**Background**

A robotics laboratory shows its work at fairs and open days. It needs a dual-arm bartending robot that mixes drinks in front of guests, using ordinary bottles, shakers and glasses. Staff set these down roughly, so the robot must find them itself. The laboratory will alter the machine for years and needs every drawing. Complete arms or hands whose makers keep their drawings are therefore ruled out. It wants ten robots a year, the first for the coming season.

**Goals**

- Each arm carries 4 kg at its wrist, hand included. At least 1.5 kg of that is bottle or shaker.
- It grips round objects of 40 to 80 mm without changing tools, and feels the contact.
- Each hand reaches 700 mm from its shoulder, over a counter 900 mm high.
- The hands can meet at least 300 mm in front of the shoulders, to pour from one into the other.
- It shakes the full 4 kg through 30 degrees at the wrist, twice a second.
- It returns to a taught place within 0.5 mm.
- After a stop or power cut the arms stay put, and the hands keep their grip for 30 minutes.

**Constraints**

- It stands on four M16 floor anchors on a 480 mm square, within 650 x 650 mm of floor.
- It weighs at most 160 kg without cabinets, for the laboratory's lift.
- Each arm ends in an ISO 9409-1-31.5-4-M5 flange.
- Arm controllers and computer stand in separate 230 V cabinets. Everything else runs from a 24 V, 15 A supply.
- It works indoors. The arms are IP40, and drinks will drip on the hands.
- This is a premium product: dependable shows matter more than price.
- The maker builds prototype machines. There is no budget for dies or injection moulds, and two fitters assemble each robot with hand tools.

## Design

**Two shoulders on one post**

The hands must meet in front, yet the elbows need room. I first consider two arms standing upright on a table. With 780 mm between their second axes and feet 160 mm wide, the table is about 940 mm long. On a 650 mm foot it overhangs by 145 mm at each end and has to be stiff there, while the arms' own bases could span that distance. So I turn the arms on their sides and bolt them back to back on one column, with their first axes horizontal and in line. Each second axis then lies 62 + 327 = 389 mm from the middle, and the floor plate needs only 560 mm.

The links are 280 and 300 mm long, which puts the wrist centre 580 mm from the shoulder and the palm 227 mm further on. With axis 2 at 90 degrees, axis 3 at -55 and axis 5 at 55, either palm reaches the middle plane about 530 mm in front of the shoulder line.

Could the robot stand free? Both first axes at their peak push 2 x 178 = 356 N m into the column. Upright arms, with their mass about 0.6 m out, also push sideways at 1.1 m with 356 / 0.6 = 590 N, so the floor takes 356 + 590 x 1.1 = 1005 N m. Twofold safety against tipping over a 650 mm base needs 2 x 1005 / 0.325 = 6180 N, or 630 kg, and the lift allows 160. The anchors do the work instead: 1005 / (2 x 0.48) is about 1050 N each.

The pedestal is welded S235: a 200 x 200 x 6 tube, a 12.7 mm floor plate and two gussets. A 6061 frame, milled from a block, carries the arms on faces 124 mm apart. Its 70 mm window lets a fitter reach the nuts of the arms' M12 screws.

Two cameras, 108 mm apart so that they see depth, sit on a bought pan-tilt unit about 1.53 m above the floor. The mast leans back, so the lenses stay above the column when they look ahead, clear of the hands.

**What each joint has to hold**

The worst case at rest is an arm stretched out level. I estimate 3.5 kg for the lower arm, 2.5 for the elbow, 2.4 for the forearm and 0.6 for the wrist. With 4 kg at 807 mm, the first two axes each hold about 59 N m.

- Axis 1 gives 76 N m lasting, axis 2 gives 75.
- Axis 3 holds about 28 N m and gives 45.
- Axes 4 and 5 hold 4 x 9.81 x 0.227 = 8.9 N m and give 14 and 17.
- Axis 6 sees 1.5 N m from a 1.5 kg bottle gripped 100 mm off its centre, and gives 4.5.

Shaking decides the wrist. A swing of 15 degrees each way at 2 Hz is 41 rad/s². On 4 x 0.227² = 0.21 kg m² that takes 8.5 N m, so 17.4 N m with the weight added. Axis 5 peaks at 29 N m. The root mean square is about 11 N m, and the top speed about 190 of its 420 degrees a second.

For the reducers I compare planetary and strain-wave units. Five arc minutes of backlash at the shoulder is 1.2 mm at the palm, which rules out ordinary planetary units. Strain-wave units it is, in sizes 25 to 11, each with a crossed-roller output bearing. Axes 2, 3 and 5 also get a ball bearing at the opposite cheek.

A motor in line with reducer 2 would add its length of 100 mm beside the swing. On axes 1 to 5 I lay the motor beside its reducer and join them by toothed belt, which leaves the reducer's middle free for cables on axes 1 and 4. Axis 6 is driven from the forearm through a cross shaft and a mitre pair. Every arm motor has a spring-applied brake and an absolute encoder.

Axes 1 and 4 turn through 460 degrees, so a fixed stop would block them. Each ends on a sliding dog, an open ring whose ends meet one fixed stop, 3 degrees past the range. Axes 2 and 3 land on rubber, and axis 5 on steel pins.

The links are hollow housings with motors inside. The swing alone would need a billet of about 13 kg, and its closed rooms are hard to mill. With no dies and twenty of each a year, I sand-cast base, swing, lower arm, elbow and wrist fork in A356. They get 1.2 degrees of draft and milled seats. Extender, tilt housing and nose cap are 6061, turned or milled. Journals are turned C45. Flat pieces are laser-cut, and the covers are printed in resin.

**A hand for bottles and tins**

Two flat jaws touch a bottle on two lines, and a bottle held off its centre turns between them. I use two fingers 57 mm apart against a thumb. The fingers swivel 90 degrees each way, so they can also face each other and pinch.

Each finger has two 50 mm lengths. With a 90 mm bottle against the palm, the inner links lean out about 44 degrees and the tips bend in about 62, so pads touch on both. On a 40 mm jigger the tips bend in about 83 degrees, inside their 90.

With a friction of 0.8, a 1.5 kg bottle needs 14.7 / (2 x 0.8) = 9.2 N from the thumb. At 80 mm that is 0.74 N m, and the inner bend gives 1.4. On wet glass with half the friction it becomes 1.5 N m, which only the 2 N m peak covers.

The inner bend's 16 mm gear motor lies in the finger's root. The outer bend's 12 mm motor lies in the link, with bevel gears and a small strain-wave unit in the knuckle. Finger links and forks are milled 7075, and the roots are turned and milled from it; palm and foot are milled 6061. The silicone pads are moulded over tactile films in small moulds that the shop can mill. A six-axis force sensor sits behind the hand.

These gears run back when power fails. Brakes on eight small motors would not fit, so a battery module on the column feeds the hands. On wet glass a hand takes up to 4 A, and 3 Ah would last only 22 minutes. Half an hour takes 2 x 4 x 0.5 = 4 Ah, which the battery must still hold when it has aged to 80 %, so it has 5 Ah new. Its larger cells make the module 80 mm deep. On dry glass, at under 2 A a hand, it lasts 75 minutes.

**Cables through turning joints**

One harness runs through the hollow axes. It has 310 mm to twist in at axis 1 and 270 mm at axis 4. Motor 2's cable is 6.5 mm thick, so it gets 700 mm, mostly in a loose coil, and is twisted by 330 degrees a metre at most.

Reducer 6 has no bore, so the cables of hand and force sensor hang outside in a loop, with a spare turn at the elbow. They have 960 mm and need up to 890. That holds only while the sum of axes 4 and 6 stays within 400 degrees, so the controller refuses any move that would pass it.

**Putting it together**

The pedestal is anchored and the frame bolted on. Each base is fitted out on the bench, then bolted up with four M12 screws. The arm grows outward from it: link between the cheeks, reducer through one side, journal through the other, then motor and belt. The harness is threaded as each joint closes. The hand is wired while open, closed from below, plugged in and slid on to its adapter, where a dowel allows one position.

Motors 2 to 6 come out under their covers. Motor 1 does not: the whole arm has to be lifted off, and dowels set it back. It buys a compact base, but the laboratory has still to agree.

**Against the brief**

- Load: met by the lasting torques above. Hand and sensor take about 2 kg, which leaves 2 kg in the grip.
- Objects of 40 to 80 mm: met by geometry. Grip on wet glass and the feel of the pads are to be tested.
- Reach: met, 807 mm to the palm. At the counter's height, 200 mm below the shoulder, it is still √(807² - 200²) = 782 mm.
- Meeting point: met, about 530 mm for either palm at the middle plane.
- Shaking: the arm meets it on torque and speed. The grip misses it at the full 4 kg: the 2 kg in the hand, 275 mm from the wrist centre, then pull with 2 x (9.8 + 11.4) = 42 N, which asks 2.1 N m of the thumb, more than its 2 N m peak. A 1.5 kg shaker asks 1.6 N m, still above the lasting 1.4, and is to be tested. Wet, it asks 3.2 N m and would fly out. The thumb's inner bend must give 2 x 2.1 = 4.2 N m lasting, three times today's and too much for a 16 mm gear motor, and each finger's 2.1. Roots, palm, bevel gears, outer bends and 24 V current have to be worked out with them, and the hand may gain only 2 - 1.5 = 0.5 kg.
- Return within 0.5 mm: to be tested.
- Finding bottles: the cameras are there; recognition is to be tested.
- Stop and power cut: brakes fitted, grip worked out at 75 minutes on dry glass, 60 with an aged battery; both to be tested. On wet glass the aged battery has just the 4 Ah that 30 minutes take, with no reserve on an estimated current, and the grip misses them: a 1.5 kg bottle asks 1.5 N m of the thumb, above its lasting 1.4. That waits for the stronger drives, and the 5 Ah are to be checked against their current.
- Floor and anchors: met, 560 mm square with holes on 480 mm.
- Mass: met at 144 kg of 160, of which 100 kg is an estimate for stand, head and wrist fittings; steel makes 81 of it and the frame 10.
- Flange: met, four M5 on a 31.5 mm circle round a 20 mm recess.
- 24 V supply: met with the hands' present drives, about 12 A with both hands at their rated 5.2 A, cameras and battery charging included; the arm motors run from their cabinets. All hand motors at peak could ask 2 x (3 x 1.5 + 3 x 0.8 + 2 x 0.64) = 16.4 A, so the hands' boards must limit the sum. It is open for the stronger drives, as only 3 A are spare. They must be geared slower: with three times the torque at today's speed, the two thumbs' 25 W motors alone would take 2 x 50 / 24 = 4.2 A more.
- IP40: to be tested on the arms. The finger knuckles are open; the roots' cable slots are potted, but varnish for the hand's board, with its sockets masked, isn't in the model yet, and a soaked hand remains a risk. The varnish has to be specified and the hand tested under drips before release.
- No dies or injection moulds: met.
- Assembly by two fitters with hand tools: to be tested. Bearings and pins are pressed in, which takes a hand press as well.
- Cost: not costed.
- Every drawing: arms and hands are my own design; the drawings have yet to be issued.
- Dependable shows: not shown; the lives of belts, reducers and moving cables have to be worked out.
- First robot for the coming season: open until the stronger drives and delivery times are scheduled.

Two more weak spots remain. At full stretch axis 2 has only about 50 N m left to accelerate with, so reaching full speed takes roughly half a second. And the outside cables have 510 mm between swing and base, of which axis 1 at its limit takes 490. If they pull taut on the first arm, their bight behind it must grow.

Guests can lean into arms that peak at 178 N m, and nothing stops the arms first: the guests' safety is missed. It takes a light curtain along the counter, wired into the stop of both cabinets. Its distance has to be worked out from the arms' stopping time, and its height and ends so that nobody reaches over or round it.

The model that follows has neither the stronger finger drives nor the light curtain nor the board's varnish yet. All three hold up its release, and so do tests of a wet shaker, of a hand under drips and of the arms' stopping time.

design.py (build123d, millimetres) builds the pieces and their assembly, and ends with product, the parts list, where each made piece names the folder of its shop programs. Its other words: bodies: what moves as one, the first standing still; joins: how the copies of a body hold; joints: a tree, each at 0 in the pose drawn; stops: copies that meet at the end of a range; couples: gears, screws, belts and cables; followers: pushed along until they touch; cables: drawn only; order: each copy with the way it comes from, and how far; show: about six seconds of the product at work; stands: false if it is held, hung or bolted down; mounted: what a wall, door or bench holds; yearly: how many are made in a year; spec: the ratings, loads, sizes and flows of such a product; drives: what moves each axis; tools: tool points with their payload. Part 1 of 6:

FILE: design.py
"""Dual-arm bartending robot: two six-axis arms with three-finger hands, back to back on a pedestal with a camera mast."""

import math
from collections import defaultdict
from functools import cache, partial
from types import SimpleNamespace as Sizes

from build123d import *


# ---------------------------------------------------------------- screws
PITCH = {1.6: 0.35, 2: 0.4, 2.5: 0.45, 3: 0.5, 4: 0.7, 5: 0.8, 6: 1, 12: 1.75}
CLEAR = {1.6: 1.8, 2: 2.4, 2.5: 2.9, 3: 3.4, 4: 4.5, 5: 5.5, 6: 6.6, 12: 13.5}
HEAD = {1.6: 3, 2: 3.8, 2.5: 4.5, 3: 5.5, 4: 7, 5: 8.5, 6: 10, 12: 18}
SINK = {1.6: 3.3, 2: 4.3, 2.5: 5, 3: 6.2, 4: 8, 5: 9.5}
KEY = {1.6: 1.5, 2: 1.5, 2.5: 2, 3: 2.5, 4: 3, 5: 4, 6: 5, 12: 10}
LEAD_IN, INSERT_L, WASHER_D, WASHER_T, DOWEL, DOWEL_L = 0.5, 4, 24, 2.5, 4, 12
PLAY, GLUE_GAP = 0.04, 0.03  # a pilot's play comes off its diameter
N7, K7, K5, PIN_PRESS = -0.015, -0.005, 0.006, -0.02  # the seats of a bearing's outer ring, a miniature one's, an inner ring and a pin
SLIDE_FIT, LIGHT_FIT, END_FLOAT = 0.01, 0.004, 0.1  # a small bearing's ring that slides, one that is pressed on steel, and the play along its axis
DRAFT, CAST_STOCK, CAST_PLAY = math.tan(math.radians(1.2)), 2.5, 1.5  # the play is kept from any face that stays as cast

# ---------------------------------------------------------------- stand
SHOULDER_Z = 1100  # height above the floor
FLOOR_PLATE, FLOOR_T, ANCHOR_PITCH, ANCHOR_D = 560, 12.7, 480, 18
GUSSET_T, GUSSET_Y, GUSSET_TOP, GUSSET_KNEE = 15.88, 69, 760, (40, 690)
GUSSET_FOOT, GUSSET_SNIPE = 90, 10
PLATE_BREAK = 0.5  # chamfer on the free edges of floor plate and gussets
REAR_SOCKETS, REAR_SOCKET_Z, REAR_EARTH_Z = (0, 24, 48, 72), 700, 760  # in the column's back, to each side
HOLD_SUPPLY = Sizes(z=600, w=120, h=100, depth=80, foot=150, t=2, gland=12, hole=13, screws=[(x, z) for x in (-68, 68) for z in (-35, 35)])  # under the sockets
COLUMN, TUBE_WALL, TUBE_R, COLUMN_FLANGE_T = 200, 6, 16, 19.05
FRAME_HALF, FRAME_FLANGE_T, UPRIGHT_IN, UPRIGHT_OUT, FRAME_FILLET = 120, 20, 35, 67, 10
MOUNT_X, WELL_D = 62, 60
FRAME_BOLTS = [(x, y) for x in (-83, 83) for y in (-75, 0, 75)] + [(0, -75), (0, 75)]
TOP_PLATE, TOP_T, TOP_SINK = 244, 9.53, 13.5
TOP_SCREWS = [(x, y) for x in (-88, 88) for y in (-30, 30)]
TOP_Z = SHOULDER_Z + FRAME_HALF + TOP_T

# ---------------------------------------------------------------- mast and camera head (z from the top plate)
MAST_HALF, MAST_SIDE_T, MAST_H, MAST_FOOT_T, MAST_HEAD_T, MAST_RAIL = 51, 6.35, 192, 12.7, 12.7, 20
MAST_FOOT_Y, MAST_HEAD_Y = (-76, 78), (62, 196)
MAST_WINDOWS = [(22, 88), (114, 174)]
MAST_FOOT_SCREWS = [(x, y) for x in (-22, 22) for y in (-38, 38)]
MAST_LOW_SCREWS, MAST_HIGH_SCREWS = (-62, 0, 62), (74, 126, 178)
PAN_Y, PAN_FOOT, PAN_DRUM_H, TILT_Z, PAN_HALF, TILT_HALF = 131, (76, 128, 8), 24, 62, 31, 38
PAN_SCREWS = [(x, y) for x in (-30, 30) for y in (-56, 56)]
YOKE_T, YOKE_H, YOKE_Y, YOKE_SCREWS, TILT_PCD = 6.35, 64, (-42, 38), (-30, 26), 22
BRIDGE_T, BRIDGE_BEND_R, BRIDGE_BEND_Y, CAMERA_TILT = 3.04, 6, -50, 38
CAMERA_X, CAMERA, CAMERA_L, CAMERA_FRONT, BRIDGE_TONGUE = 54, 29, 42, 50, 76  # the last two along the slope
CAMERA_SCREWS = [(x, s) for x in (-8, 8) for s in (8, 30)]

# ---------------------------------------------------------------- arm: axes
J2_Z, LOWER_L, FOREARM_OFFSET, FOREARM_L, FLANGE_X = 327, 280, 10, 300, 64
ARM_RANGE = [(-230, 230), (-115, 113), (-205, 55), (-230, 230), (-125, 120), (-400, 400)]
ARM_SPEED = [460, 360, 280, 560, 420, 750]
ARM_POSE = {"left": (-2, 62, -26, 0, 54, 0), "right": (1, 61, -37, 0, 64, 0)}

# ---------------------------------------------------------------- arm: bought drives
# Strain-wave units: flange and its screws, rear pilot, body, seat to output face, output and its screws, input shaft, how far the output stands out.
GEAR_25 = Sizes(flange=107, t=10, pcd=96, n=8, m=5, pilot=70, pilot_h=4, body=86, length=27, out=74, out_pcd=58, out_n=8, out_m=5, pin=4, shaft=32, end=32, bore=24, sunk=0, proud=2.5)
GEAR_25F = Sizes(flange=84, t=7, pcd=77, n=16, m=3, pilot=50, pilot_h=3, body=70, length=38, out=60, out_pcd=46, out_n=8, out_m=5, pin=3, shaft=14, end=23, bore=0, sunk=0, proud=2.5)
GEAR_17 = Sizes(flange=74, t=6, pcd=67, n=8, m=3, pilot=40, pilot_h=3, body=60, length=30, out=50, out_pcd=38, out_n=8, out_m=4, pin=3, shaft=8, end=18, bore=0, sunk=0, proud=2.5)
GEAR_14H = Sizes(flange=62, t=6, pcd=55, n=6, m=3, pilot=38, pilot_h=3, body=47, length=24, out=40, out_pcd=29, out_n=6, out_m=3, pin=3, shaft=20, end=25, bore=13, sunk=0, proud=4)
GEAR_17F = Sizes(flange=60, t=6, pcd=54, n=8, m=2.5, pilot=24, pilot_h=0.3, body=48, length=16, out=40, out_pcd=28, out_n=6, out_m=3, pin=3, shaft=8, end=14, bore=0, sunk=2.6, proud=2.5)
GEAR_11 = Sizes(flange=52, t=5, pcd=46, n=4, m=3, pilot=30, pilot_h=3, body=38, length=17, out=25, out_pcd=14, out_n=4, out_m=3, pin=3, shaft=8, end=30, bore=0, sunk=0, proud=4)
# Servo motors of the short kind that is built for robot joints: frame, lengths of stator, brake and encoder, pilot, screws, shaft.
SERVO_400 = Sizes(frame=60, stator=58, brake=24, encoder=18, pilot=50, pcd=70, m=4, shaft=14, end=23)
SERVO_150 = Sizes(frame=40, stator=48, brake=21, encoder=15, pilot=30, pcd=46, m=3, shaft=8, end=18)
SERVO_100 = Sizes(frame=40, stator=40, brake=19, encoder=14, pilot=30, pcd=46, m=3, shaft=8, end=14)
SERVO_50 = Sizes(frame=40, stator=33, brake=19, encoder=14, pilot=30, pcd=46, m=3, shaft=8, end=14)
# Motor plates: one side's corners, screws, and how far the slots let them slide each way. The aluminium ones lead the small motors' heat into the castings.
BIG_PLATE = Sizes(name="Large", t=3.04, half=31, side=[(31, 31, 5), (31, 19, 1), (42, 19, 2)], screws=[(u, v) for u in (-37, 37) for v in (-12, 12)], slide=2, m=4, servo=SERVO_400)
SMALL_PLATE = Sizes(name="Small", t=3.04, half=20.5, side=[(19.5, 20.5, 3), (29, 8, 3)], screws=[(-25, 0), (25, 0)], slide=2, m=3, servo=SERVO_50)
ELBOW_PLATE = Sizes(name="Elbow", t=3.04, half=20, side=[(20, 20, 4), (20, 5, 1), (28.5, 5, 4)], screws=SMALL_PLATE.screws, slide=1, m=3, servo=SERVO_100)
# Belt stages, 3 mm pitch: teeth of the motor's pulley, the reducer's pulley and the belt; the pulleys' width.
BELT_PITCH, BELT_T, BELT_LINE = 3, 1.3, 0.38
STAGES = [(42, 42, 90, 12), (28, 28, 92, 12), (24, 30, 109, 7.5), (32, 30, 52, 7.5), (24, 24, 80, 7.5), (24, 24, 108, 7.5)]
BEARINGS = {"6810": (50, 65, 7, 52), "6808": (40, 52, 7, 33), "6806": (30, 42, 7, 24), "6705": (25, 32, 4, 7), "688": (8, 16, 5, 4), "LF940": (4, 9, 2.5, 0.7)}  # bore, outside, width, grams
RATIOS = [80, 100, 100, 80, 80, 50]
# N m, lasting and peak: the lesser of what the reducer bears and what the motor gives through it (70 to 75 %, three times that at peak).
TORQUES = [(76, 178), (75, 110), (45, 70), (14, 30), (17, 29), (4.5, 8.3)]
# Axes 1 and 4 turn more than once, so each ends on a dog that slides between two stops, a little past the axis's range.
# Its bore, outside and thickness; its lug's radius, height and half angle; the pin's size and circle; the cast lug's radius and half angle.
DOG_1 = Sizes(axis=0, bore=107.15, d=129, t=4.8, lug=(61.5, 12, 7), pin=10, pin_r=59, cast=(55.5, 7))
DOG_4 = Sizes(axis=3, bore=47.1, d=73, t=10.7, lug=(33, 17, 10), pin=5, pin_r=29, cast=(34, 8))
STOP_PAST, DOG_PLAY, BASE_PIN_L = 3, 0.25, 14
# Axis 5 ends on a pin in each cheek, before hand or force sensor meets the forearm. The pins' size, length and radius; width and depth of their grooves
# in the tilt housing, how far these run past each end of the range, and the hole that the pins are driven into to take the wrist apart.
WRIST_STOP = Sizes(pin=6, length=10, r=30.5, width=7, depth=3.5, past=(0.5, STOP_PAST), hole=6.5)

# ---------------------------------------------------------------- arm: base (z from the foot, x forward)
FOOT, FOOT_T, FOOT_SPOT, FOOT_BOLT, FOOT_PINS = 160, 10, 8.4, 65, [(70, -44), (70, 44)]
BASE_R, BASE_H, BASE_ROOM_R, BASE_DECK_Z = 71, 138, 64, 130
BOX_X, BOX_HALF, BOX_ROOM_HALF, BOX_ROOM_X = -140, 50.5, 43.5, -133  # the rear box
HATCH_X, HATCH_Z, HATCH_HALF, HATCH_SEAT = 49, (14, 122), 34, 52
HATCH_SCREWS = [(y, z) for y in (-40.5, 40.5) for z in (21, 68, 115)]
SOLE_DEPTH, SOLE_T, SOLE_THREAD = 4, 1.52, 7.25
SOLE_SCREWS = [(x, s * y) for x, y in ((50, 45), (-20, 64.4), (-115, 47)) for s in (-1, 1)]
PANEL, PANEL_T, PANEL_Z = (80, 108), 3.04, 72
PANEL_SCREWS = [(y, PANEL_Z + z) for y in (-34, 34) for z in (-46, 46)]
PANEL_POWER, PANEL_SIGNAL, PANEL_BUTTON, SOCKET_D, SIGNAL_D, BUTTON_D = (7, 56), (7, 94), (-15, 84), 25, 16, 12
BASE_EARTH, LUG_T, LUG_REACH, LUG_H = (33.5, PANEL_Z + 20), 0.8, 7.5, 8.8
J1_MOTOR_Z, BASE_PLUG_Z, BASE_PLUG_X = 105, 132.5, 67
SIDE_PLUG = Sizes(z=80, y=-67.5, recess=24, head=17, hole=12)
SEAL_T, SEAL_GAP = 4, 2.8  # the felt is squeezed by three tenths
LOOP_Y = -36.7  # the harness turns in a loop over the sole, and leaves beside motor 1
# Motor 2's cable lies in a coil round axis 1, between a clamp on the sole and one on the swing's floor. The clamps' screws, and their loop, its height and its distance from the screw
BASE_COIL_R, MOTOR_2_LANE = 27, 6.9
SOLE_CLAMP, SWING_CLAMP, LEAD_CLAMP = (-35, -LOOP_Y), (-29, 0), Sizes(loop=(6.5, 6.5), lift=9.7, screw=6.5)
ARM_BOARD, ARM_BOARD_X, ARM_BOARD_Z = (62, 84), 50, 68
ARM_PLUGS = {"harness": (0, -35), "axis 1": (22, -22), "signal": (-21, -22)}
ARM_BOARD_SCREWS = [(u, v) for u in (-26, 26) for v in (-37, 37)]
CELL_AT, CELL_PEGS = 23, [(-23.25, 6), (23.25, -6)]  # Keystone 2460 holder for an AA cell

# ---------------------------------------------------------------- arm: swing (z from the foot, y along axis 2)
SWING_Z, SWING_FLOOR, SWING_R, SWING_HALF, SWING_SEAT, SWING_SEAM = BASE_H + SEAL_GAP, 185, 50, 82, 54, 68
SWING_BEVEL, SWING_THROAT, SWING_POCKET_Z, SWING_COVER_Z, SWING_ACCESS = (10, 13), 277, 192, 172, 68
# Height, half depth, half width, roundness.
SWING_ROWS = [(SWING_Z, 68.3, 68.3, 1), (161, 68.5, 69.5, 0.95), (181, 68.5, 75, 0.66), (201, 67, 81, 0.3), (221, 61, 82.2, 0.08),
              (241, 54.5, 82, 0.01), (261, 51.8, 82, 0), (281, 51.5, 82, 0)]
SWING_ROOM_ROWS = [(185, 60, 46), (205, 60, 46), (225, 54, 46), (245, 48, 46), (265, 45, 46)]
SWING_SCREWS = [(x, z) for x in (-46, 46) for z in (197, 268, 322)] + [(0, J2_Z + 46)]
J2_BORE, J3_BORE = 42, 32  # the journals' cable ways
TIE_Z, TIE_SCREW, TIE_LIFT, TIE_LOOP = {"swing": 274, "lower arm": 182}, 14, 12, (18.6, 10)  # where the harness is tied down
SWING_COVER_TOE = (23, 21)  # half width of the cover's thin end, and the angle at which its corners are cut back
SWING_SLOPE = [(20, SWING_THROAT), (80, SWING_THROAT - 19)]
INDEX_Z, INDEX_SCREWS, SWING_BAND = 157, (-11, 11), (139.4, 8)

# ---------------------------------------------------------------- arm: lower arm (z from axis 2)
BARREL_R, BARREL_HALF, BARREL_WEB = 46, 45, 8
BEAM_ROWS = [(14, 41, 42), (32, 37, 42), (50, 33, 42), (68, 30.5, 42), (86, 30, 42), (104, 30, 43), (122, 30, 53), (140, 29, 60)]
BEAM_WALL, BEAM_BOSS = 4.5, Sizes(d=13, y=44, at={1: (17, 92), -1: (-17, 61)})
FORK_R, FORK_SIDE, FORK_Z, FORK_HALF, FORK_SEAT, FORK_SEAM, FORK_BEVEL = 45, 37.5, 155, 78, 53, 65, (9, 12)
FORK_THROAT, FORK_WAIST, FORK_PIPS = 192, 228, [(-17, 142), (17, 142)]
FORK_SLOPES = [[(-25, FORK_THROAT), (-60, FORK_THROAT - 8)], [(16, FORK_THROAT), (60, FORK_THROAT - 60)]]
BUMPER, SWING_BUMPER_X, FORK_BUMPER_X = (8, 30, 2), 41, (-33.5, 36)  # on the slopes, where the next link lands beyond its range
FORK_SCREWS = [(0, 121.3)] + [(s * x, z) for x, z in ((33.7, 185), (33.7, 232), (31.6, 306.5)) for s in (-1, 1)]

# ---------------------------------------------------------------- arm: elbow housing (x along the forearm, from axis 3)
ELBOW_HALF, ELBOW_R, ELBOW_WEB, ELBOW_WALL, ELBOW_BULKHEAD = 44, 44, 7, 4, (48, 58)
# Station, bottom, top, half width, fullness.
ELBOW_ROWS = [(-36, -35, 67.5, 41, 0.96), (-20, -37.5, 68, 42, 0.95), (-4, -38, 68, 42, 0.95), (12, -38, 68, 42, 0.95),
              (28, -37, 68, 42, 0.95), (44, -35.5, 66, 42.5, 0.88), (62, -34, 58.5, 43, 0.66), (80, -33.5, 53.5, 43.5, 0.55)]
ELBOW_TOP = max(row[2] for row in ELBOW_ROWS)
CAP_ROWS = [ELBOW_ROWS[0], (-41, -32, 62, 39, 0.9), (-46, -26, 54, 35, 0.82), (-51, -15, 42, 26, 0.72)]
CAP_SCREWS = [(s * y, z) for y, z in ((9, -26), (33, 27)) for s in (-1, 1)]
CAP_BOSS = 11  # round each counterbore, from the seat up to the dome, so that motor 4's room is closed
J4_MOTOR_X, J4_MOTOR_Y = 32.5, -7.5
J4_WAY = Sizes(play=1.5, r=7.5, lugs=30)  # milled round motor 4 and its plate
ELBOW_TIE_X, ELBOW_TIE_Y, ELBOW_TIE_Z = 14, 7, ELBOW_TOP - 1
DRESS = Sizes(guide=(11, 7), clamp=(9.5, 4.5), lift=8, screw=9.5)  # the outside cables slide through the guide, and the clamp beside it grips them

# ---------------------------------------------------------------- arm: extender, wrist and flange (x from axis 3)
EXTENDER, EXTENDER_D, EXTENDER_WEB, WRIST_PILOT, WRIST_PCD, PILOT_L = (81, 122), 86, 96, 60, 46, 3.5
WRIST_CLAMP = Sizes(d=37, x=(117, 125))  # a slit rubber insert, which the extender's 36 mm bore squeezes on the wrist's cables
WRIST_R, WRIST_SEAT, WRIST_SEAM, WRIST_HALF, WRIST_RIM, HOUSING_T = 37, 35, 38, 52, 7.5, 3.5
WRIST_WALL_X, WRIST_COVER_X, WRIST_THROAT, WRIST_ROOM, WRIST_BORE, WRIST_ACCESS = 132, 138, 243, 33, 34, 8
WRIST_SCOOP, WRIST_DIMPLES = [(WRIST_THROAT, 21), (222, 33.5), (214, 43)], [(233, -9.5), (233, 9.5)]
WRIST_ROWS = [(122, 43, 43, 0.55), (137, 42.5, 41, 0.62), (152, 42, 37, 0.74)] + [(x, 41.5, 36, 0.8) for x in range(167, 258, 15)]
WRIST_SCREWS = [(x, s * 33.3) for x in (192, 250) for s in (-1, 1)] + [(141.8, 0), (FOREARM_L + 21.4, -25.5), (FOREARM_L + 21.4, 25.5)]
WRIST_SCREW_Y, WRIST_NOTCH = WRIST_HALF - 4.8, 4.5  # the floor of the cover's counterbores, and the width at which they open through its rim
HUB_X, HUB_HALF, HUB_Z, HUB_SOCKET_X, HUB_SLOPE, HUB_HOLE = (146, 211), 21, (40, 58), 186, 7, 10
HUB_SCREWS = [(x, y) for x in (153, 200) for y in (-14, 14)]
TILT_R, TILT_HALF_W, TILT_FACE, TILT_WEB, NOSE_D, NOSE_X = 36, 28, 33, 4.5, 56, 51
CROSS_PILOT, CROSS_FLANGE, CROSS_PCD, CROSS_SEAT_Y, CROSS_BEARING_Y = 35, 46.6, 41, 22, 35
TOOL_D, TOOL_T, TOOL_RECESS, TOOL_PCD = 40, 12.5, (20, 6), 31.5  # ISO 9409-1-31.5-4-M5
MITRE = Sizes(m=1, z=20, mate=20, face=4, shift=0, bore=8 + PLAY, hub=15, back=17, phase=0, nose=None)
MITRE_SCREW = 13.5

# ---------------------------------------------------------------- sensor stack (z from the tool flange)
COLLAR_D, COLLAR_BACK, COLLAR_TAPER, COLLAR_T = 68, 13, 11, 8
SENSOR_D, SENSOR_H, SENSOR_PCD, SENSOR_OUT_PCD, SENSOR_PILOT, COLLAR_PILOT, SENSOR_OUTLET = 82, 22, 52, 44, 25, 20, 2.5
ADAPTER_D, ADAPTER_RING, ADAPTER_NECK_D, ADAPTER_LID, ADAPTER_BORE, ADAPTER_SOCKET_Z = 85, 9, 60, (23, 30), 28, 14.5
HAND_Z, HAND_KEY, LID_LAND = 49, (36, 0), 2.5  # a land so short cannot jam, however the hand is tilted

# ---------------------------------------------------------------- hand (z from its foot, x toward the thumb)
FINGERS, THUMB = [(-22, -28.5), (-22, 28.5)], (36, 0)
LOBES = [THUMB, *FINGERS]
HAND_FOOT_D, HAND_DECK, HAND_SCREW_Z, HAND_SINK = 92, (15, 19), 7.5, 6.8
HAND_ROOM_D, HAND_WINDOW = 81, (7, 13)  # the inlet's plug goes in through this window
SHELL_ROWS, SHELL_T, SHELL_CORNER, VALLEY_R = [(19, 20), (64, 22.1), (109, 22.5)], 1.7, 4, 80
PALM_Z, PALM_RIM_Z, PALM_UNDER, PALM_BOSS_D, PALM_BOSS_Z, THUMB_BOSS_Z = 114, 109, 106, 38, 93, 86
GROMMET = (4.5, 8, 9)  # bore, hole and flange; it grips the hand's cable
RIB_W, RIB_T, RIB_OUT, BACK_RIB_X, RIB_PITCH = 20, 6, 15, -37, 11
SWIVEL_DECK_Z, SWIVEL_DECK_T, SWIVEL_POSTS, SWIVEL_ANGLE = 84, 2.28, [(-20, 0), (9, 0)], 35
STANDOFFS, STANDOFF_L = [(x, s * y) for x, y in ((-27, 9), (17, 10)) for s in (-1, 1)], 55  # the board hangs on them
HAND_BOARD_Z = SWIVEL_DECK_Z - SWIVEL_DECK_T - STANDOFF_L - 1.6
SPUR_M, SWIVEL_TEETH, SPUR_W, SPUR_BACKLASH = 0.8, (40, 18), 6, 0.06
PALM_PAD, PALM_PAD_X, PALM_PAD_H, RANGER, PALM_WIRE, PALM_HOLE = (34, 23), -15, 14, (9, 8), (-11, 0), 6.2
ROOT_Z, ROOT_D, ROOT_HEAD_D, ROOT_DECK, ROOT_END, ROOT_FLAT = 121, 25, 31.4, -11.5, -35, 11.7
ROOT_SLOT, ROOT_LEAD = (8.3, -7.9, -4.2), (9.6, -5.5)  # floor and sides of the two slots that the finger's leads are potted in, and a lead's place
PHALANX_L, KNUCKLE_R, FINGER_HALF, EAR_IN, LINK_EAR, LINK_HALF, LINK_R, LINK_START = 50, 11, 12, 9.4, (6.6, 9.1), 10.7, 7.6, 11.6
EAR_R, WHEEL_HUB, BEARING_FLANGE = 9.5, (12, 3), (10.3, 0.6)  # the inner bend's wheel drives the link by its square hub
LINK_SCREWS, LINK_GRUBS, LINK_LEDGE, LINK_BOSS = [(6, z) for z in (16, 31)], [(-6, z) for z in (16, 31)], -5.6, 4.6
SHELL_GRIP = 1.5  # a finger's shell under a screw's head
FINGER_BACK, FINGER_SIDE, PAD_FACE, FILM_T, PAD_START = -9, 4.5, 11.5, 0.4, 13
FILMS = {"Link": (-7, 7, 12, 38), "Fingertip": (-6.5, 6.5, 12.8, 43), "Palm": (-14, 14, -8.5, 8.5)}
TIP_SLOT, TIP_NECK, TIP_TONGUE, TIP_SCREWS = 12.6, 16, (7, 44, 4), [(0, 23), (0, 38)]
# Station, back, half width.
TIP_ROWS = [(16, -8.6, 12), (24, -7, 11.8), (32, -5.8, 11.4), (40, -4.8, 10.6), (46, -3.8, 8.8), (49, -2.2, 6), (50, 0, 3)]
PIVOT_D, PIVOT_HEAD, PIVOT_END, FLAT, SLOT_R = 4 - SLIDE_FIT, 5, 6.5, 0.5, 2.5  # stub pins, pressed into the cheeks; they carry no torque
PIVOT_FLANGE = (6.4, 0.6)
PIVOT_MAGNET, MAGNET_SEAT = (2.5, 1), (2.55, 0.3)  # on a pin's end
ANGLE_SENSOR = Sizes(half=4, ends=(-3.7, 7.5), t=2.1, recess=(6.2, 1.2))
# Bevel gears
BEVEL_PINION = Sizes(m=0.8, z=12, mate=24, face=3.5, shift=0.35, bore=3 + GLUE_GAP, hub=5.5, back=11, phase=0, nose=(4.5 - PLAY, 3))
BEVEL_WHEEL = Sizes(m=0.8, z=24, mate=12, face=3.5, shift=-0.35, bore=7, hub=16, back=LINK_EAR[0], phase=0.5, nose=None)
FINE_PINION = Sizes(m=0.3, z=12, mate=48, face=2.2, shift=0.4, bore=1.5 + GLUE_GAP, hub=3, back=10, phase=0, nose=None)
FINE_WHEEL = Sizes(m=0.3, z=48, mate=12, face=2.2, shift=-0.4, bore=3 + GLUE_GAP, hub=6, back=2.6, phase=0.5, nose=(5, 1))
# The bridge that carries the inner pinion's nose: sides, underside, top, inside and outside of its legs, its feet and screws.
BRIDGE = Sizes(y=(-3.7, 2.75), under=-5.7, top=-3, legs=(6.3, 8.1), foot=12.4, t=2, screws=[(-10.2, -0.5), (10.2, -0.5)])
MOTOR_16 = Sizes(d=16, length=75, pcd=12, end=10.3)
SWIVEL_MOTOR = Sizes(d=16, length=50, pcd=12, end=10.8)
MOTOR_FACE, MOTOR_PILOT, MOTOR_SHAFT = 13.5, 6, 3
MOTOR_GRIP = 1.6  # the root's deck under the gear motor's cap screws, whose heads are sunk to clear the bevel wheel
# The outer bend: a motor in the link's side, 12/48 bevel gears in a closed case, and a strain-wave unit in the knuckle, which a lug keeps from turning.
TIP_MOTOR = Sizes(d=12, length=26, shaft=1.5, end=6, pilot=(5, 1), y=-3.6, face=11.2, pocket=(8.4, 39.6), tongue=(3, 43.4))
TIP_GEAR = Sizes(d=20, back=-0.9, out=14, pcd=10, ratio=100, lug=13.2, lug_half=2.5, lug_y=7.6)
GEAR_CASE = Sizes(rim=0.3, play=0.1, chamber=15.2, notch=1.8, floor=-2.9, wall=0.7, bore_end=45.3, step=[(-4.6, 46, SLOT_R), (3, 46), (12, 34), (12, 62), (-4.6, 62)])
MOTOR_BUFFER = (6, 2.5, 5)  # behind the motor, squeezed to 4.4
POTTING_END, LEAD_BAND = -27, (-65, -59)  # how far down the roots' slots are filled, and where a band holds the inner motor's lead on its case
# A swivelling finger's leads hang in coils round its motor: radius and pitch of the motor leads' and the pads' lead's, their top, whole turns, and the height and angle of the bends at their ends.
FINGER_COIL = Sizes(motor=(11.3, 7), pads=(12.8, 6.7), top=72, turns=4, bend=(9, 62))
MAGNET = (6, 2.5)  # under each swivelling finger's motor, over an angle sensor on the board
# Sockets on the hand's board
HAND_PLUGS = {"inner 1": (-22, -16.3), "outer 1": (-22, -40.3), "pads 1": (-10.2, -29), "swivel 1": (9, -14), "inner 2": (-22, 16.3), "outer 2": (-22, 40.3), "pads 2": (-10.2, 30), "swivel 2": (9, 14),
              "inner 3": (24.2, 0), "outer 3": (36, -11.8), "pads 3": (36.5, 11.8), "palm": (-29, 0), "ranger": (14.5, 0), "inlet": (0, 0)}
LOOPS = {"left": (180, 52), "right": (130, 15)}  # how far the cable loop hangs down and out
CLIPS, CLIP_LIFT, CLIP_LOOP = {"lower arm": (-15, 205), "swing": (-20, 292), "base": (-118, 60)}, 4, (10, 5)  # the hand's cables slide in them
# Between the clips on swing and base they stand in a bight behind the arm: its corners in the base's x, downward and z, and their radii.
SHOULDER_BIGHT = [(-30, 92, 228, 30), (-235, 110, 236, 50), (-235, 95, 128, 50), (-118, 60, 136, 28)]
INNER_RANGE, OUTER_RANGE, SWIVEL_RANGE = (-80, 60), (-45, 90), (-90, 90)
# Inner and outer bend of the fingers and of the thumb.
HAND_POSE = {"left": ((-9, 25), (-8, 52)), "right": ((7, 4), (-8, 30))}

ADD, CUT, KEEP = Mode.ADD, Mode.SUBTRACT, Mode.INTERSECT


# ================================================================ sketches and features
def polar(r, angle, at=(0, 0)):
    return at[0] + r * math.cos(math.radians(angle)), at[1] + r * math.sin(math.radians(angle))


def ring(pcd, count, at=(0, 0), start=None):
    """A bolt circle, straddling the axes unless it has a start angle."""
    return [polar(pcd / 2, (180 / count if start is None else start) + 360 * k / count, at) for k in range(count)]


def spot(axis, at, h):
    return Vector(*{"x": (h, *at), "y": (at[0], h, at[1]), "z": (*at, h)}[axis])


def on(axis, h):
    return {"x": Plane.YZ.offset(h), "y": Plane.XZ.offset(-h), "z": Plane.XY.offset(h)}[axis]


def outline(corners):
    """A polygon of (u, v) or (u, v, corner radius)."""
    points, runs = [Vector(c[0], c[1]) for c in corners], []
    for k, (c, p) in enumerate(zip(corners, points)):
        a, b = (points[k - 1] - p).normalized(), (points[(k + 1) % len(points)] - p).normalized()
        r, half = c[2] if len(c) > 2 else 0, math.radians(a.get_angle(b)) / 2
        runs.append([p + a * (r / math.tan(half)), p + (a + b).normalized() * (r / math.sin(half) - r), p + b * (r / math.tan(half))] if r else [p])
    edges = []
    for run, after in zip(runs, runs[1:] + runs[:1]):
        edges += [Edge.make_three_point_arc(*run)] if len(run) > 1 else []
        edges += [Edge.make_line(run[-1], after[0])] if (run[-1] - after[0]).length > 1e-6 else []
    return Face(Wire(edges))


def rect(u0, u1, v0, v1, r=0):
    return outline([(u0, v0, r), (u1, v0, r), (u1, v1, r), (u0, v1, r)])


def square(size, r=0):
    return rect(-size / 2, size / 2, -size / 2, size / 2, r)


def disc(d, at=(0, 0)):
    return Face(Wire.make_circle(d / 2, Plane((*at, 0))))


def chain(*points):
    """A closed outline; a point in a list of its own is the middle of an arc."""
    edges, start, middle = [], points[0], None
    for p in (*points[1:], points[0]):
        if isinstance(p, list):
            middle = p[0]
            continue
        edges.append(Edge.make_three_point_arc(start, middle, p) if middle else Edge.make_line(start, p))
        start, middle = p, None
    return Face(Wire(edges))


def sector(inner, outer, half, middle=0):
    """A part of a ring, that many degrees to each side of its middle."""
    a, b = middle - half, middle + half
    return chain(polar(inner, a), polar(outer, a), [polar(outer, middle)], polar(outer, b), polar(inner, b), [polar(inner, middle)])


def flatted(d, flat=FLAT):
    """A shaft's or bore's section with a driving flat toward -u."""
    u = flat - d / 2
    v = math.sqrt(d * d / 4 - u * u)
    return chain((u, -v), [(d / 2, 0)], (u, v))


def prism(face, axis, a, b, mode=ADD):
    return extrude(on(axis, a) * face, amount=abs(b - a), dir=spot(axis, (0, 0), math.copysign(1, b - a)), mode=mode)


def blend(faces, axis, mode=ADD, ruled=True):
    """A loft through (height, sketch) pairs."""
    return add(Solid.make_loft([(on(axis, h) * f).outer_wire() for h, f in faces], ruled), mode=mode)


def turned(profile, axis="z", places=((0, 0),), mode=ADD):
    """Revolves a profile of (diameter, height) about each place."""
    face = Face(Wire.make_polygon([spot(axis, (d / 2, 0), h) for d, h in profile]))
    solid = Solid.revolve(face, 360, Axis((0, 0, 0), spot(axis, (0, 0), 1)))
    return add([solid.moved(Location(spot(axis, p, 0))) for p in places], mode=mode)


def rod(d, axis, a, b, places=((0, 0),), mode=ADD):
    return turned([(0, a), (d, a), (d, b), (0, b)], axis, places, mode)


def drill(d, axis, a, b, places=((0, 0),)):
    return rod(d, axis, a, b, places, CUT)


def seat(d, axis, mouth, floor, places=((0, 0),)):
    """A bore with a lead-in at its mouth."""
    lead = math.copysign(LEAD_IN, floor - mouth)
    return turned([(0, mouth), (d + 2 * LEAD_IN, mouth), (d, mouth + lead), (d, floor), (0, floor)], axis, places, CUT)


def tap(m, axis, face, end, places):
    """A blind thread from face to end, over its tapping drill's hole."""
    way, core = math.copysign(1, end - face), round(m - PITCH[m], 2)
    floor = end + way * 3 * PITCH[m]
    return turned([(0, face), (m, face), (m, end), (core, end), (core, floor), (0, floor + way * 0.18 * core)], axis, places, CUT)


def pin_hole(d, axis, face, end, places):
    """A blind hole, reamed for a pressed pin from face to end, over its drill's hole."""
    way, core = math.copysign(1, end - face), d - 0.2
    floor = end + way * 0.6
    return turned([(0, face), (d + PIN_PRESS, face), (d + PIN_PRESS, end), (core, end), (core, floor), (0, floor + way * 0.18 * core)], axis, places, CUT)


def insert_hole(m, axis, face, way, places):
    return drill(m + 1 + 0.1, axis, face, face + way * (INSERT_L + 1.5), places)


def counterbore(m, axis, top, floor, end, places):
    return turned([(0, top), (SINK[m], top), (SINK[m], floor), (CLEAR[m], floor), (CLEAR[m], end), (0, end)], axis, places, CUT)


def oval(u0, u1, v0, v1, full, lean=DRAFT):
    """A smooth section between an ellipse (0.55) and a rounded box (1), drafted along u."""
    u, v, a, b = (u0 + u1) / 2, (v0 + v1) / 2, (u1 - u0) / 2, (v1 - v0) / 2
    quarter = [(a, 0), (a, full * b), (full * a, b - lean * full * a), (0, b)]
    return Face(Wire([Edge.make_bezier(*((u + i * p, v + j * q) for p, q in quarter[::i * j])) for i, j in ((1, 1), (-1, 1), (-1, -1), (1, -1))]))


def bevelled(a, b, roundness, bevel):
    """A section between a box with bevelled corners (0) and an ellipse (1), drafted along v."""
    side = a - DRAFT * (b - bevel[1])
    box = [(a, 0), (side, b - bevel[1]), (side - bevel[0], b)]
    box = [box[0], [(p + q) / 2 for p, q in zip(box[0], box[1])], box[1], [(p + q) / 2 for p, q in zip(box[1], box[2])], box[2], (0, b)]
    round_ = [(a * math.cos(math.radians(t)), b * math.sin(math.radians(t))) for t in (0, 25, 50, 59, 68, 90)]
    half = [Vector(*p) * (1 - roundness) + Vector(*q) * roundness for p, q in zip(box, round_)]
    half += [Vector(-p.X, p.Y) for p in half[-2::-1]]
    whole = half + [Vector(p.X, -p.Y) for p in half[-2::-1]]
    return Face(Wire([Edge.make_bezier(p, q * 2 - (p + r) / 2, r) for p, q, r in zip(whole[::2], whole[1::2], whole[2::2])]))


def belt_span(stage):
    """The centre distance at which a stage's belt is tight."""
    small, large, teeth, _ = stage
    free, step = BELT_PITCH * (teeth - (small + large) / 2) / 4, BELT_PITCH * (large - small) / math.pi
    return free + math.sqrt(free * free - step * step / 8)


SWING_GAP, FORK_GAP, WRIST_GAP = (half + CAST_PLAY for half in (BARREL_HALF, ELBOW_HALF, TILT_HALF_W))  # to the cheeks' inner faces
SMALL_WINDOW = SERVO_50.frame / 2 + CAST_PLAY
SPANS = [belt_span(stage) for stage in STAGES]
J2_MOTOR_Z, J3_MOTOR_Z = J2_Z - SPANS[1], LOWER_L - SPANS[2]
J4_MOTOR = (J4_MOTOR_Y, FOREARM_OFFSET + math.sqrt(SPANS[3] ** 2 - J4_MOTOR_Y ** 2))
J5_MOTOR_X, J6_MOTOR_X = FOREARM_L - SPANS[4], FOREARM_L - SPANS[5]
J1_SEAT = BASE_H + GEAR_25.t
J1_OUT, J2_OUT, J3_OUT = J1_SEAT + GEAR_25.length, SWING_SEAT - GEAR_25F.length, FORK_SEAT - GEAR_17.length
J4_SEAT, J6_SEAT = ELBOW_BULKHEAD[1] + GEAR_14H.t, TILT_FACE + GEAR_11.t
J4_OUT, J5_OUT, J6_OUT = J4_SEAT + GEAR_14H.length, WRIST_SEAT - GEAR_17F.length, J6_SEAT + GEAR_11.length
J2_AT, J3_AT, J4_AT, J5_AT = [(0, J2_Z)], [(0, LOWER_L)], [(0, FOREARM_OFFSET)], [(FOREARM_L, 0)]
DOG_4_X, SOLE_TIE = J4_SEAT + GEAR_14H.m + DOG_PLAY, (0, LOOP_Y / 2)
WRIST_PIN, COLLAR_PIN, ADAPTER_PIN = [(WRIST_PCD / 2, 0)], [polar(SENSOR_PCD / 2, 45)], [(0, SENSOR_OUT_PCD / 2)]
WRIST_STOP_AT = (FOREARM_L - WRIST_STOP.r, 0)
FOOT_BOLTS = [(x, y) for x in (-FOOT_BOLT, FOOT_BOLT) for y in (-FOOT_BOLT, FOOT_BOLT)]
J1_PLATE_SCREWS = [(v - SPANS[0], u) for u, v in BIG_PLATE.screws]
J2_PLATE_SCREWS = [(u, J2_MOTOR_Z + v) for u, v in BIG_PLATE.screws]
J3_PLATE_SCREWS = [(u, J3_MOTOR_Z) for u, _ in SMALL_PLATE.screws]
J4_PLATE_SCREWS = [(J4_MOTOR[0] + u, J4_MOTOR[1]) for u, _ in SMALL_PLATE.screws]
WRIST_PLATE_SCREWS = {s: [(x, u) for u, _ in SMALL_PLATE.screws] for s, x in ((1, J5_MOTOR_X), (-1, J6_MOTOR_X))}

# Witness grooves, which lie in line across axes 1, 5 and 6 at their zero: the axis that a piece's grooves are cut along, their floor, and their ends
MARK = 2
MARKS = {"Base": ("y", -67, [((0, 114), (0, BASE_H + 1))]),
         "Swing": ("y", -68.5, [((0, SWING_Z - 1), (0, INDEX_Z - 5))]),
         "Wrist fork": ("z", WRIST_R - 1.5, [((FOREARM_L, s * (WRIST_GAP - 2)), (FOREARM_L, s * (WRIST_SEAM + 1))) for s in (-1, 1)]),
         "Tilt housing": ("z", TILT_R - 1, [((0, s * (TILT_HALF_W - 7)), (0, s * (TILT_HALF_W + 1))) for s in (-1, 1)]),
         "Nose cap": ("z", NOSE_X - 4.5, [((-NOSE_D / 2 - 2, 0), (1 - NOSE_D / 2, 0))]),
         "Sensor collar": ("z", 2.5 - COLLAR_BACK, [((-COLLAR_D / 2, 0), (-NOSE_D / 2, 0))])}


def witness(piece):
    axis, floor, lines = MARKS[piece]
    for ends in lines:
        (u0, u1), (v0, v1), r = *(sorted(pair) for pair in zip(*ends)), MARK / 2
        prism(rect(u0 - r, u1 + r, v0 - r, v1 + r, r), axis, floor, floor + math.copysign(5, floor), CUT)


def case_screws(gear, at=(0, 0)):
    return ring(gear.pcd, gear.n, at)


def journal_screws(gear, at=(0, 0)):
    return ring(gear.pcd, 4, at, 22.5)


def output_screws(gear, at=(0, 0)):
    return ring(gear.out_pcd, gear.out_n, at)


def output_pin(gear):
    return [(gear.out_pcd / 2, 0)]


def output_seat(gear, axis, face, back):
    """Pilot, screw holes and dowel hole for a reducer's output, in a web from face to back."""
    way = math.copysign(1, back - face)
    seat(gear.out, axis, face - 2 * way, face)
    drill(CLEAR[gear.out_m], axis, face, back, output_screws(gear))
    drill(gear.pin + 0.02, axis, face, back, output_pin(gear))


# ================================================================ arm castings and covers
def base_radius(z):
    return BASE_R - DRAFT * (z - FOOT_T)


def sole_outline(grow=0):
    return (disc(2 * (BASE_R + grow)) + rect(BOX_ROOM_X - 6 - grow, 0, -BOX_HALF - 1 - grow, BOX_HALF + 1 + grow, 12)).face()


@cache
def base_skin(stock=0):
    def foot(less):
        half, tongue, back = FOOT / 2 - less, BOX_HALF + 7 - less, BOX_X - 8 + less
        side = [(back, -tongue, 12), (-half, -tongue, 5), (-half, -half, 10), (half, -half, 10)]
        return outline(side + [(x, -y, r) for x, y, r in side[::-1]])

    def box(z):
        less = DRAFT * (z - FOOT_T)
        return z, rect(BOX_X - 4.5 + less, 0, -BOX_HALF + less, BOX_HALF - less, 10)

    with BuildPart() as skin:
        blend([(-stock, foot(-DRAFT * stock)), (FOOT_T, foot(DRAFT * FOOT_T))], "z")
        turned([(0, FOOT_T), (2 * BASE_R, FOOT_T), (2 * base_radius(BASE_H + stock), BASE_H + stock), (0, BASE_H + stock)])
        blend([box(FOOT_T), box(BASE_H - 2)], "z")
    return skin.part


@cache
def base_room():
    """The cored room: barrel and rear box, less the ribs round the hatch and the motor's ledges."""
    with BuildPart() as room:
        rod(2 * BASE_ROOM_R, "z", -4, BASE_DECK_Z)
        prism(rect(BOX_ROOM_X, 0, -BOX_ROOM_HALF, BOX_ROOM_HALF, 6), "z", -4, BASE_DECK_Z)
        prism(rect(-80, 80, -10, BASE_H) - rect(-HATCH_HALF, HATCH_HALF, HATCH_Z[0] + 6, HATCH_Z[1] - 6, 6), "x", HATCH_X - 10, BASE_R, CUT)
        for s in (-1, 1):
            prism(rect(-SPANS[0] - 18, -SPANS[0] + 18, s * (BIG_PLATE.half + 1), s * BASE_R, 4), "z", J1_MOTOR_Z + 1, BASE_H, CUT)
    return room.part


@cache
def make_base():
    with BuildPart() as base:
        add(base_skin())
        add(base_room(), mode=CUT)
        prism(sole_outline(0.5), "z", 0, SOLE_DEPTH, CUT)
        prism(rect(-SPANS[0] - 30, -SPANS[0] + 30, -BOX_ROOM_HALF + 0.8, BOX_ROOM_HALF - 0.8, 10), "z", J1_MOTOR_Z, J1_MOTOR_Z + BIG_PLATE.t, CUT)
        prism(rect(-BASE_R, BASE_R, *HATCH_Z), "x", HATCH_X, BASE_R + 1, CUT)
        prism(rect(-BASE_R, BASE_R, FOOT_T + 4, BASE_H), "x", BOX_X, BOX_X - 10, CUT)
        prism(rect(-27, 27, PANEL_Z - 40, PANEL_Z + 40, 10), "x", BOX_X, BOX_ROOM_X + 1, CUT)
        seat(GEAR_25.pilot, "z", BASE_H, BASE_DECK_Z)
        tap(GEAR_25.m, "z", BASE_H, BASE_DECK_Z - 2, case_screws(GEAR_25))
        drill(CLEAR[12], "z", 0, FOOT_T, FOOT_BOLTS)
        drill(WASHER_D + 1, "z", FOOT_SPOT, FOOT_T, FOOT_BOLTS)
        drill(DOG_1.pin + PIN_PRESS, "z", BASE_H, BASE_DECK_Z, [(-DOG_1.pin_r, 0)])
        drill(6.02, "z", 0, FOOT_T, FOOT_PINS)
        tap(3, "z", SOLE_DEPTH, SOLE_DEPTH + SOLE_THREAD, SOLE_SCREWS)
        tap(BIG_PLATE.m, "z", J1_MOTOR_Z + BIG_PLATE.t, J1_MOTOR_Z + 12, J1_PLATE_SCREWS)
        drill(3, "x", HATCH_X, HATCH_X - 10, HATCH_SCREWS)
        drill(4, "x", BOX_X, BOX_ROOM_X, [*PANEL_SCREWS, BASE_EARTH])
        drill(8.5, "x", BASE_R, BASE_PLUG_X, [(0, BASE_PLUG_Z)])
        tap(4, "x", BASE_PLUG_X, BASE_PLUG_X - 7.5, [(0, BASE_PLUG_Z)])
        drill(SIDE_PLUG.recess, "y", -BASE_R, SIDE_PLUG.y, [(0, SIDE_PLUG.z)])
        drill(SIDE_PLUG.hole, "y", SIDE_PLUG.y, 1 - BASE_ROOM_R, [(0, SIDE_PLUG.z)])
        witness("Base")
    return base.part


@cache
def make_base_hatch():
    low, high = HATCH_Z[0] + 0.5, HATCH_Z[1] - 0.5
    posts = [(u, ARM_BOARD_Z + v) for u, v in ARM_BOARD_SCREWS]
    with BuildPart() as hatch:
        turned([(0, low), (2 * base_radius(low), low), (2 * base_radius(high), high), (0, high)])
        prism(rect(HATCH_X, BASE_R + 1, -47, 47), "z", low, high, KEEP)
        prism(disc(2 * base_radius(high) - 6) & rect(0, BASE_R, -HATCH_HALF, HATCH_HALF), "z", low + 4, high - 4, CUT)
        rod(7.5, "x", ARM_BOARD_X + 1.6, ARM_BOARD_X + 11.5, posts)
        insert_hole(3, "x", ARM_BOARD_X + 1.6, 1, posts)
        counterbore(3, "x", BASE_R, HATCH_SEAT, HATCH_X, HATCH_SCREWS)
    return hatch.part


@cache
def make_base_sole():
    with BuildPart() as sole:
        prism(sole_outline(), "z", 0, SOLE_T)
        drill(CLEAR[3], "z", 0, SOLE_T, [*SOLE_SCREWS, (TIE_SCREW, SOLE_TIE[1]), SOLE_CLAMP])
    return sole.part


@cache
def make_connector_panel():
    with BuildPart() as panel:
        prism(rect(-PANEL[0] / 2, PANEL[0] / 2, PANEL_Z - PANEL[1] / 2, PANEL_Z + PANEL[1] / 2, 6), "z", 0, PANEL_T)
        prism(rect(BASE_EARTH[0] - 5, PANEL[0], BASE_EARTH[1] - 6, BASE_EARTH[1] + 12, 3), "z", 0, PANEL_T, CUT)  # it comes off past the earth stud
        drill(CLEAR[4], "z", 0, PANEL_T, PANEL_SCREWS)
        for d, at in ((SOCKET_D, PANEL_POWER), (SIGNAL_D, PANEL_SIGNAL), (BUTTON_D, PANEL_BUTTON)):
            drill(d + 0.3, "z", 0, PANEL_T, [at])
    return panel.part


@cache
def make_base_seal():
    with BuildPart() as seal:
        prism(disc(2 * base_radius(BASE_H) - 0.4) - disc(DOG_1.d + 1), "z", 0, SEAL_T)
    return seal.part


def dog_angles(dog):
    """How far a dog slides each way, and half of its own arc."""
    pin = math.degrees(math.asin(dog.pin / 2 / dog.pin_r))
    moving, fixed = (dog.cast[1], pin) if dog is DOG_1 else (pin, dog.cast[1])
    slide = ARM_RANGE[dog.axis][1] + STOP_PAST - (180 - dog.lug[2] - moving)
    return slide, 180 - slide - fixed


def stop_dog(dog):
    """An open ring that rides on the reducer: the turning link takes its lug along, until one of its ends meets the fixed link's stop."""
    r, height, half = dog.lug
    with BuildPart() as ring_:
        prism(sector(dog.bore / 2, dog.d / 2, dog_angles(dog)[1]), "z", 0, dog.t)
        prism(sector(dog.bore / 2, r, half), "z", dog.t, height)
    return ring_.part


@cache
def make_base_stop_dog():
    return stop_dog(DOG_1)


@cache
def make_elbow_stop_dog():
    return stop_dog(DOG_4)


@cache
def swing_skin():
    top, a, b, _ = SWING_ROWS[-1]
    side = a - DRAFT * (b - SWING_BEVEL[1])
    edge = [(side - SWING_BEVEL[0], -b), (side, SWING_BEVEL[1] - b), (a, 0), (side, b - SWING_BEVEL[1]), (side - SWING_BEVEL[0], b)]
    with BuildPart() as skin:
        blend([(z, bevelled(a, b, roundness, SWING_BEVEL)) for z, a, b, roundness in SWING_ROWS], "z", ruled=False)
        prism(outline(edge + [(-x, y) for x, y in edge[::-1]]), "z", top, J2_Z)
        revolve(on("z", J2_Z) * outline([(0, -b), *edge, (0, b)]), Axis((0, 0, J2_Z), (0, -1, 0)), 180)
        d, width = SWING_BAND
        turned([(0, SWING_Z), (d, SWING_Z), (d, SWING_Z + width), (d - 5, SWING_Z + width + 1.5), (0, SWING_Z + width + 1.5)])
    return skin.part


def swing_pocket(less=0, bottom=SWING_POCKET_Z):
    r = GEAR_25F.flange / 2 + 0.5 - less
    return outline([(-r, bottom + less, 10), (r, bottom + less, 10), (r, J2_Z + r, r), (-r, J2_Z + r, r)])


def swing_gap():
    (x0, z0), (x1, z1) = SWING_SLOPE
    return outline([(-x1, z1), (-x0, z0, 60), (x0, z0, 60), (x1, z1), (x1, J2_Z + 70), (-x1, J2_Z + 70)])

@cache
def swing_room(stock=0):
    """The cored rooms: the skirt over reducer 1, the motor's room and its windows."""
    half = BIG_PLATE.half
    with BuildPart() as room:
        blend([(z + stock * (z == SWING_FLOOR), oval(-a, a, -b, b, 0.9, 0)) for z, a, b in SWING_ROOM_ROWS], "z", ruled=False)
        turned([(0, SWING_Z - 4), (126, SWING_Z - 4), (126, J1_OUT - 12), (106, J1_OUT - 2 - stock), (0, J1_OUT - 2 - stock)])
        prism(sector(DOG_1.cast[0], BASE_R, DOG_1.cast[1], 180), "z", SWING_Z, J1_OUT, CUT)
        prism(rect(-half - 0.5, half + 0.5, J2_MOTOR_Z - half - 2, J2_MOTOR_Z + half + 1, 5), "y", 0, SWING_SEAM)
        prism(rect(-36, 36, SWING_POCKET_Z + CAST_STOCK, J2_MOTOR_Z + half + 1, 10), "y", -SWING_SEAM, -20)
        prism(rect(-12, 12, SWING_FLOOR + 1, J2_MOTOR_Z, 6), "y", 3 - SWING_SEAT, -20)
    return room.part


@cache
def swing_shape(stock=0):
    """The skin less the places of the covers."""
    with BuildPart() as shape:
        add(swing_skin())
        for s in (-1, 1):
            prism(rect(-80, 80, SWING_COVER_Z + stock, J2_Z + 70), "y", s * (SWING_SEAM + stock), s * 100, CUT)
    return shape.part


@cache
def make_swing():
    with BuildPart() as swing:
        add(swing_shape())
        add(swing_room(2), mode=CUT)
        prism(swing_gap(), "y", -SWING_GAP, SWING_GAP, CUT)
        for s in (-1, 1):
            prism(swing_pocket(), "y", s * SWING_SEAT, s * SWING_SEAM, CUT)
            seat(GEAR_25F.body, "y", s * SWING_SEAT, s * SWING_GAP, J2_AT)
            drill(GEAR_25F.m, "y", s * SWING_SEAT, s * SWING_GAP, (case_screws if s > 0 else journal_screws)(GEAR_25F, *J2_AT))
            tap(3, "y", s * SWING_SEAM, s * (SWING_SEAM - 8.5), SWING_SCREWS)
        drill(BIG_PLATE.m, "y", SWING_SEAT, SWING_SEAT - 18, J2_PLATE_SCREWS)
        tap(3, "y", -SWING_SEAT, 5 - SWING_SEAT, [(TIE_SCREW, TIE_Z["swing"])])
        drill(DOG_1.d + 1, "z", SWING_Z, BASE_H + DOG_1.t + 2 * DOG_PLAY)
        drill(GEAR_25.body + 6, "z", J1_OUT - 5, J1_OUT - 2)
        output_seat(GEAR_25, "z", J1_OUT, SWING_FLOOR)
        drill(42, "z", J1_OUT, SWING_FLOOR)
        drill(SWING_ACCESS + 2, "z", SWING_FLOOR, SWING_FLOOR + 3)
        drill(SWING_ACCESS, "z", SWING_ROOM_ROWS[-1][0] - 1, SWING_THROAT + 1)
        for s in (-1, 1):
            prism(rect(-30, 30, INDEX_Z - 6, INDEX_Z + 6), "y", s * (SWING_SEAM - 0.5), s * 80, CUT)
            drill(3, "y", s * SWING_SEAM, s * 58, [(x, INDEX_Z) for x in INDEX_SCREWS])
        drill(3, "z", J1_OUT, SWING_FLOOR, [SWING_CLAMP])
        witness("Swing")
    return swing.part


@cache
def make_swing_cover():
    inside, (half, angle), toe = SWING_HALF - 2.7, SWING_COVER_TOE, SWING_COVER_Z + 0.5
    side = [(half, toe), polar(SWING_R, angle, (half, toe)), (80, J2_Z + 70)]
    with BuildPart() as cover:
        add(swing_skin())
        prism(outline(side + [(-x, z) for x, z in side[::-1]]), "y", SWING_SEAM, 100, KEEP)
        blend([(SWING_SEAM, swing_pocket(0.5)), (inside, swing_pocket(6.5, SWING_POCKET_Z + 11))], "y", CUT)
        counterbore(3, "y", SWING_HALF + 1, SWING_SEAM + 3, SWING_SEAM, SWING_SCREWS)
    return cover.part


@cache
def make_index_plate():
    with BuildPart() as plate:
        prism(rect(-17, 17, -5.5, 5.5, 5), "z", 0, PANEL_T)
        prism(outline([(-MARK, -6), (MARK, -6), (0, -3)]), "z", 0, PANEL_T, CUT)  # the notch points along the witness groove
        drill(CLEAR[3], "z", 0, PANEL_T, [(x, 0) for x in INDEX_SCREWS])
    return plate.part


def fork_outline(grow=0):
    r, side = FORK_R + grow, FORK_SIDE + grow
    return chain((side, FORK_Z), (side, FORK_WAIST), polar(r, -8, *J3_AT), [(0, LOWER_L + r)], polar(r, 188, *J3_AT), (-side, FORK_WAIST), (-side, FORK_Z), [(0, FORK_Z - side)])


def fork_gap():
    """Between the cheeks, scooped out for the folded forearm."""
    (rear, rear_end), (front, front_end) = FORK_SLOPES
    return outline([rear_end, (*rear, 30), (*front, 20), front_end, (front_end[0], LOWER_L + 60), (rear_end[0], LOWER_L + 60)])


@cache
def lower_arm_skin(stock=0):
    seam, face = FORK_SEAM + stock, BARREL_HALF + stock
    with BuildPart() as skin:
        turned([(0, -face), (2 * BARREL_R, -face), (2 * (BARREL_R + DRAFT * BARREL_HALF), 0), (2 * BARREL_R, face), (0, face)], "y")
        blend([(z, Rot(0, 0, 90) * oval(-b, b, -a, a, 1)) for z, a, b in BEAM_ROWS], "z", ruled=False)
        blend([(-seam, fork_outline()), (0, fork_outline(DRAFT * FORK_SEAM)), (seam, fork_outline())], "y")
        for s in (-1, 1):
            top = s * (BEAM_BOSS.y + 0.6 * stock)
            turned([(0, s * (BEAM_BOSS.y - 7)), (BEAM_BOSS.d + 1.4, s * (BEAM_BOSS.y - 7)), (BEAM_BOSS.d - 0.12 * stock, top), (0, top)], "y", [BEAM_BOSS.at[s]])
    return skin.part


@cache
def lower_arm_room(stock=0):
    """The cored rooms: barrel, beam, and the motor's room with its windows."""
    _, a, b = BEAM_ROWS[4]
    a, b, half, side, top = a - BEAM_WALL, b - BEAM_WALL, SMALL_WINDOW, FORK_SIDE - BEAM_WALL, FORK_THROAT - BEAM_WALL
    web, end = J2_OUT - BARREL_WEB - stock, -BARREL_HALF + 9
    with BuildPart() as room:
        rod(2 * BARREL_R - 10, "y", end, web)
        rod(GEAR_25F.body + 6, "y", J2_OUT + 2 + stock, BARREL_HALF + 4)
        prism(rect(-a + 1, a - 1, end + 1, web - 1, 9), "z", 20, 50)
        prism(rect(-a, a, -b, b, 12), "z", BARREL_R - 2, FORK_Z - 12)
        prism(outline([(-side, FORK_Z - side + 2, side - 4), (side, FORK_Z - side + 2, side - 4), (side, top - 26, 4), (13.5, top, 8), (-side, top - 1, 8)]), "y", -FORK_GAP, FORK_GAP)
        prism(rect(-half, half, J3_MOTOR_Z - half - 1, J3_MOTOR_Z + half + 1, 4), "y", 0, FORK_SEAM)
        prism(outline([(-26, FORK_Z - 27, 25), (26, FORK_Z - 27, 25), (26, FORK_Z + 8, 8), (-26, FORK_Z + 8, 8)]), "y", -FORK_SEAM, 0)
    return room.part
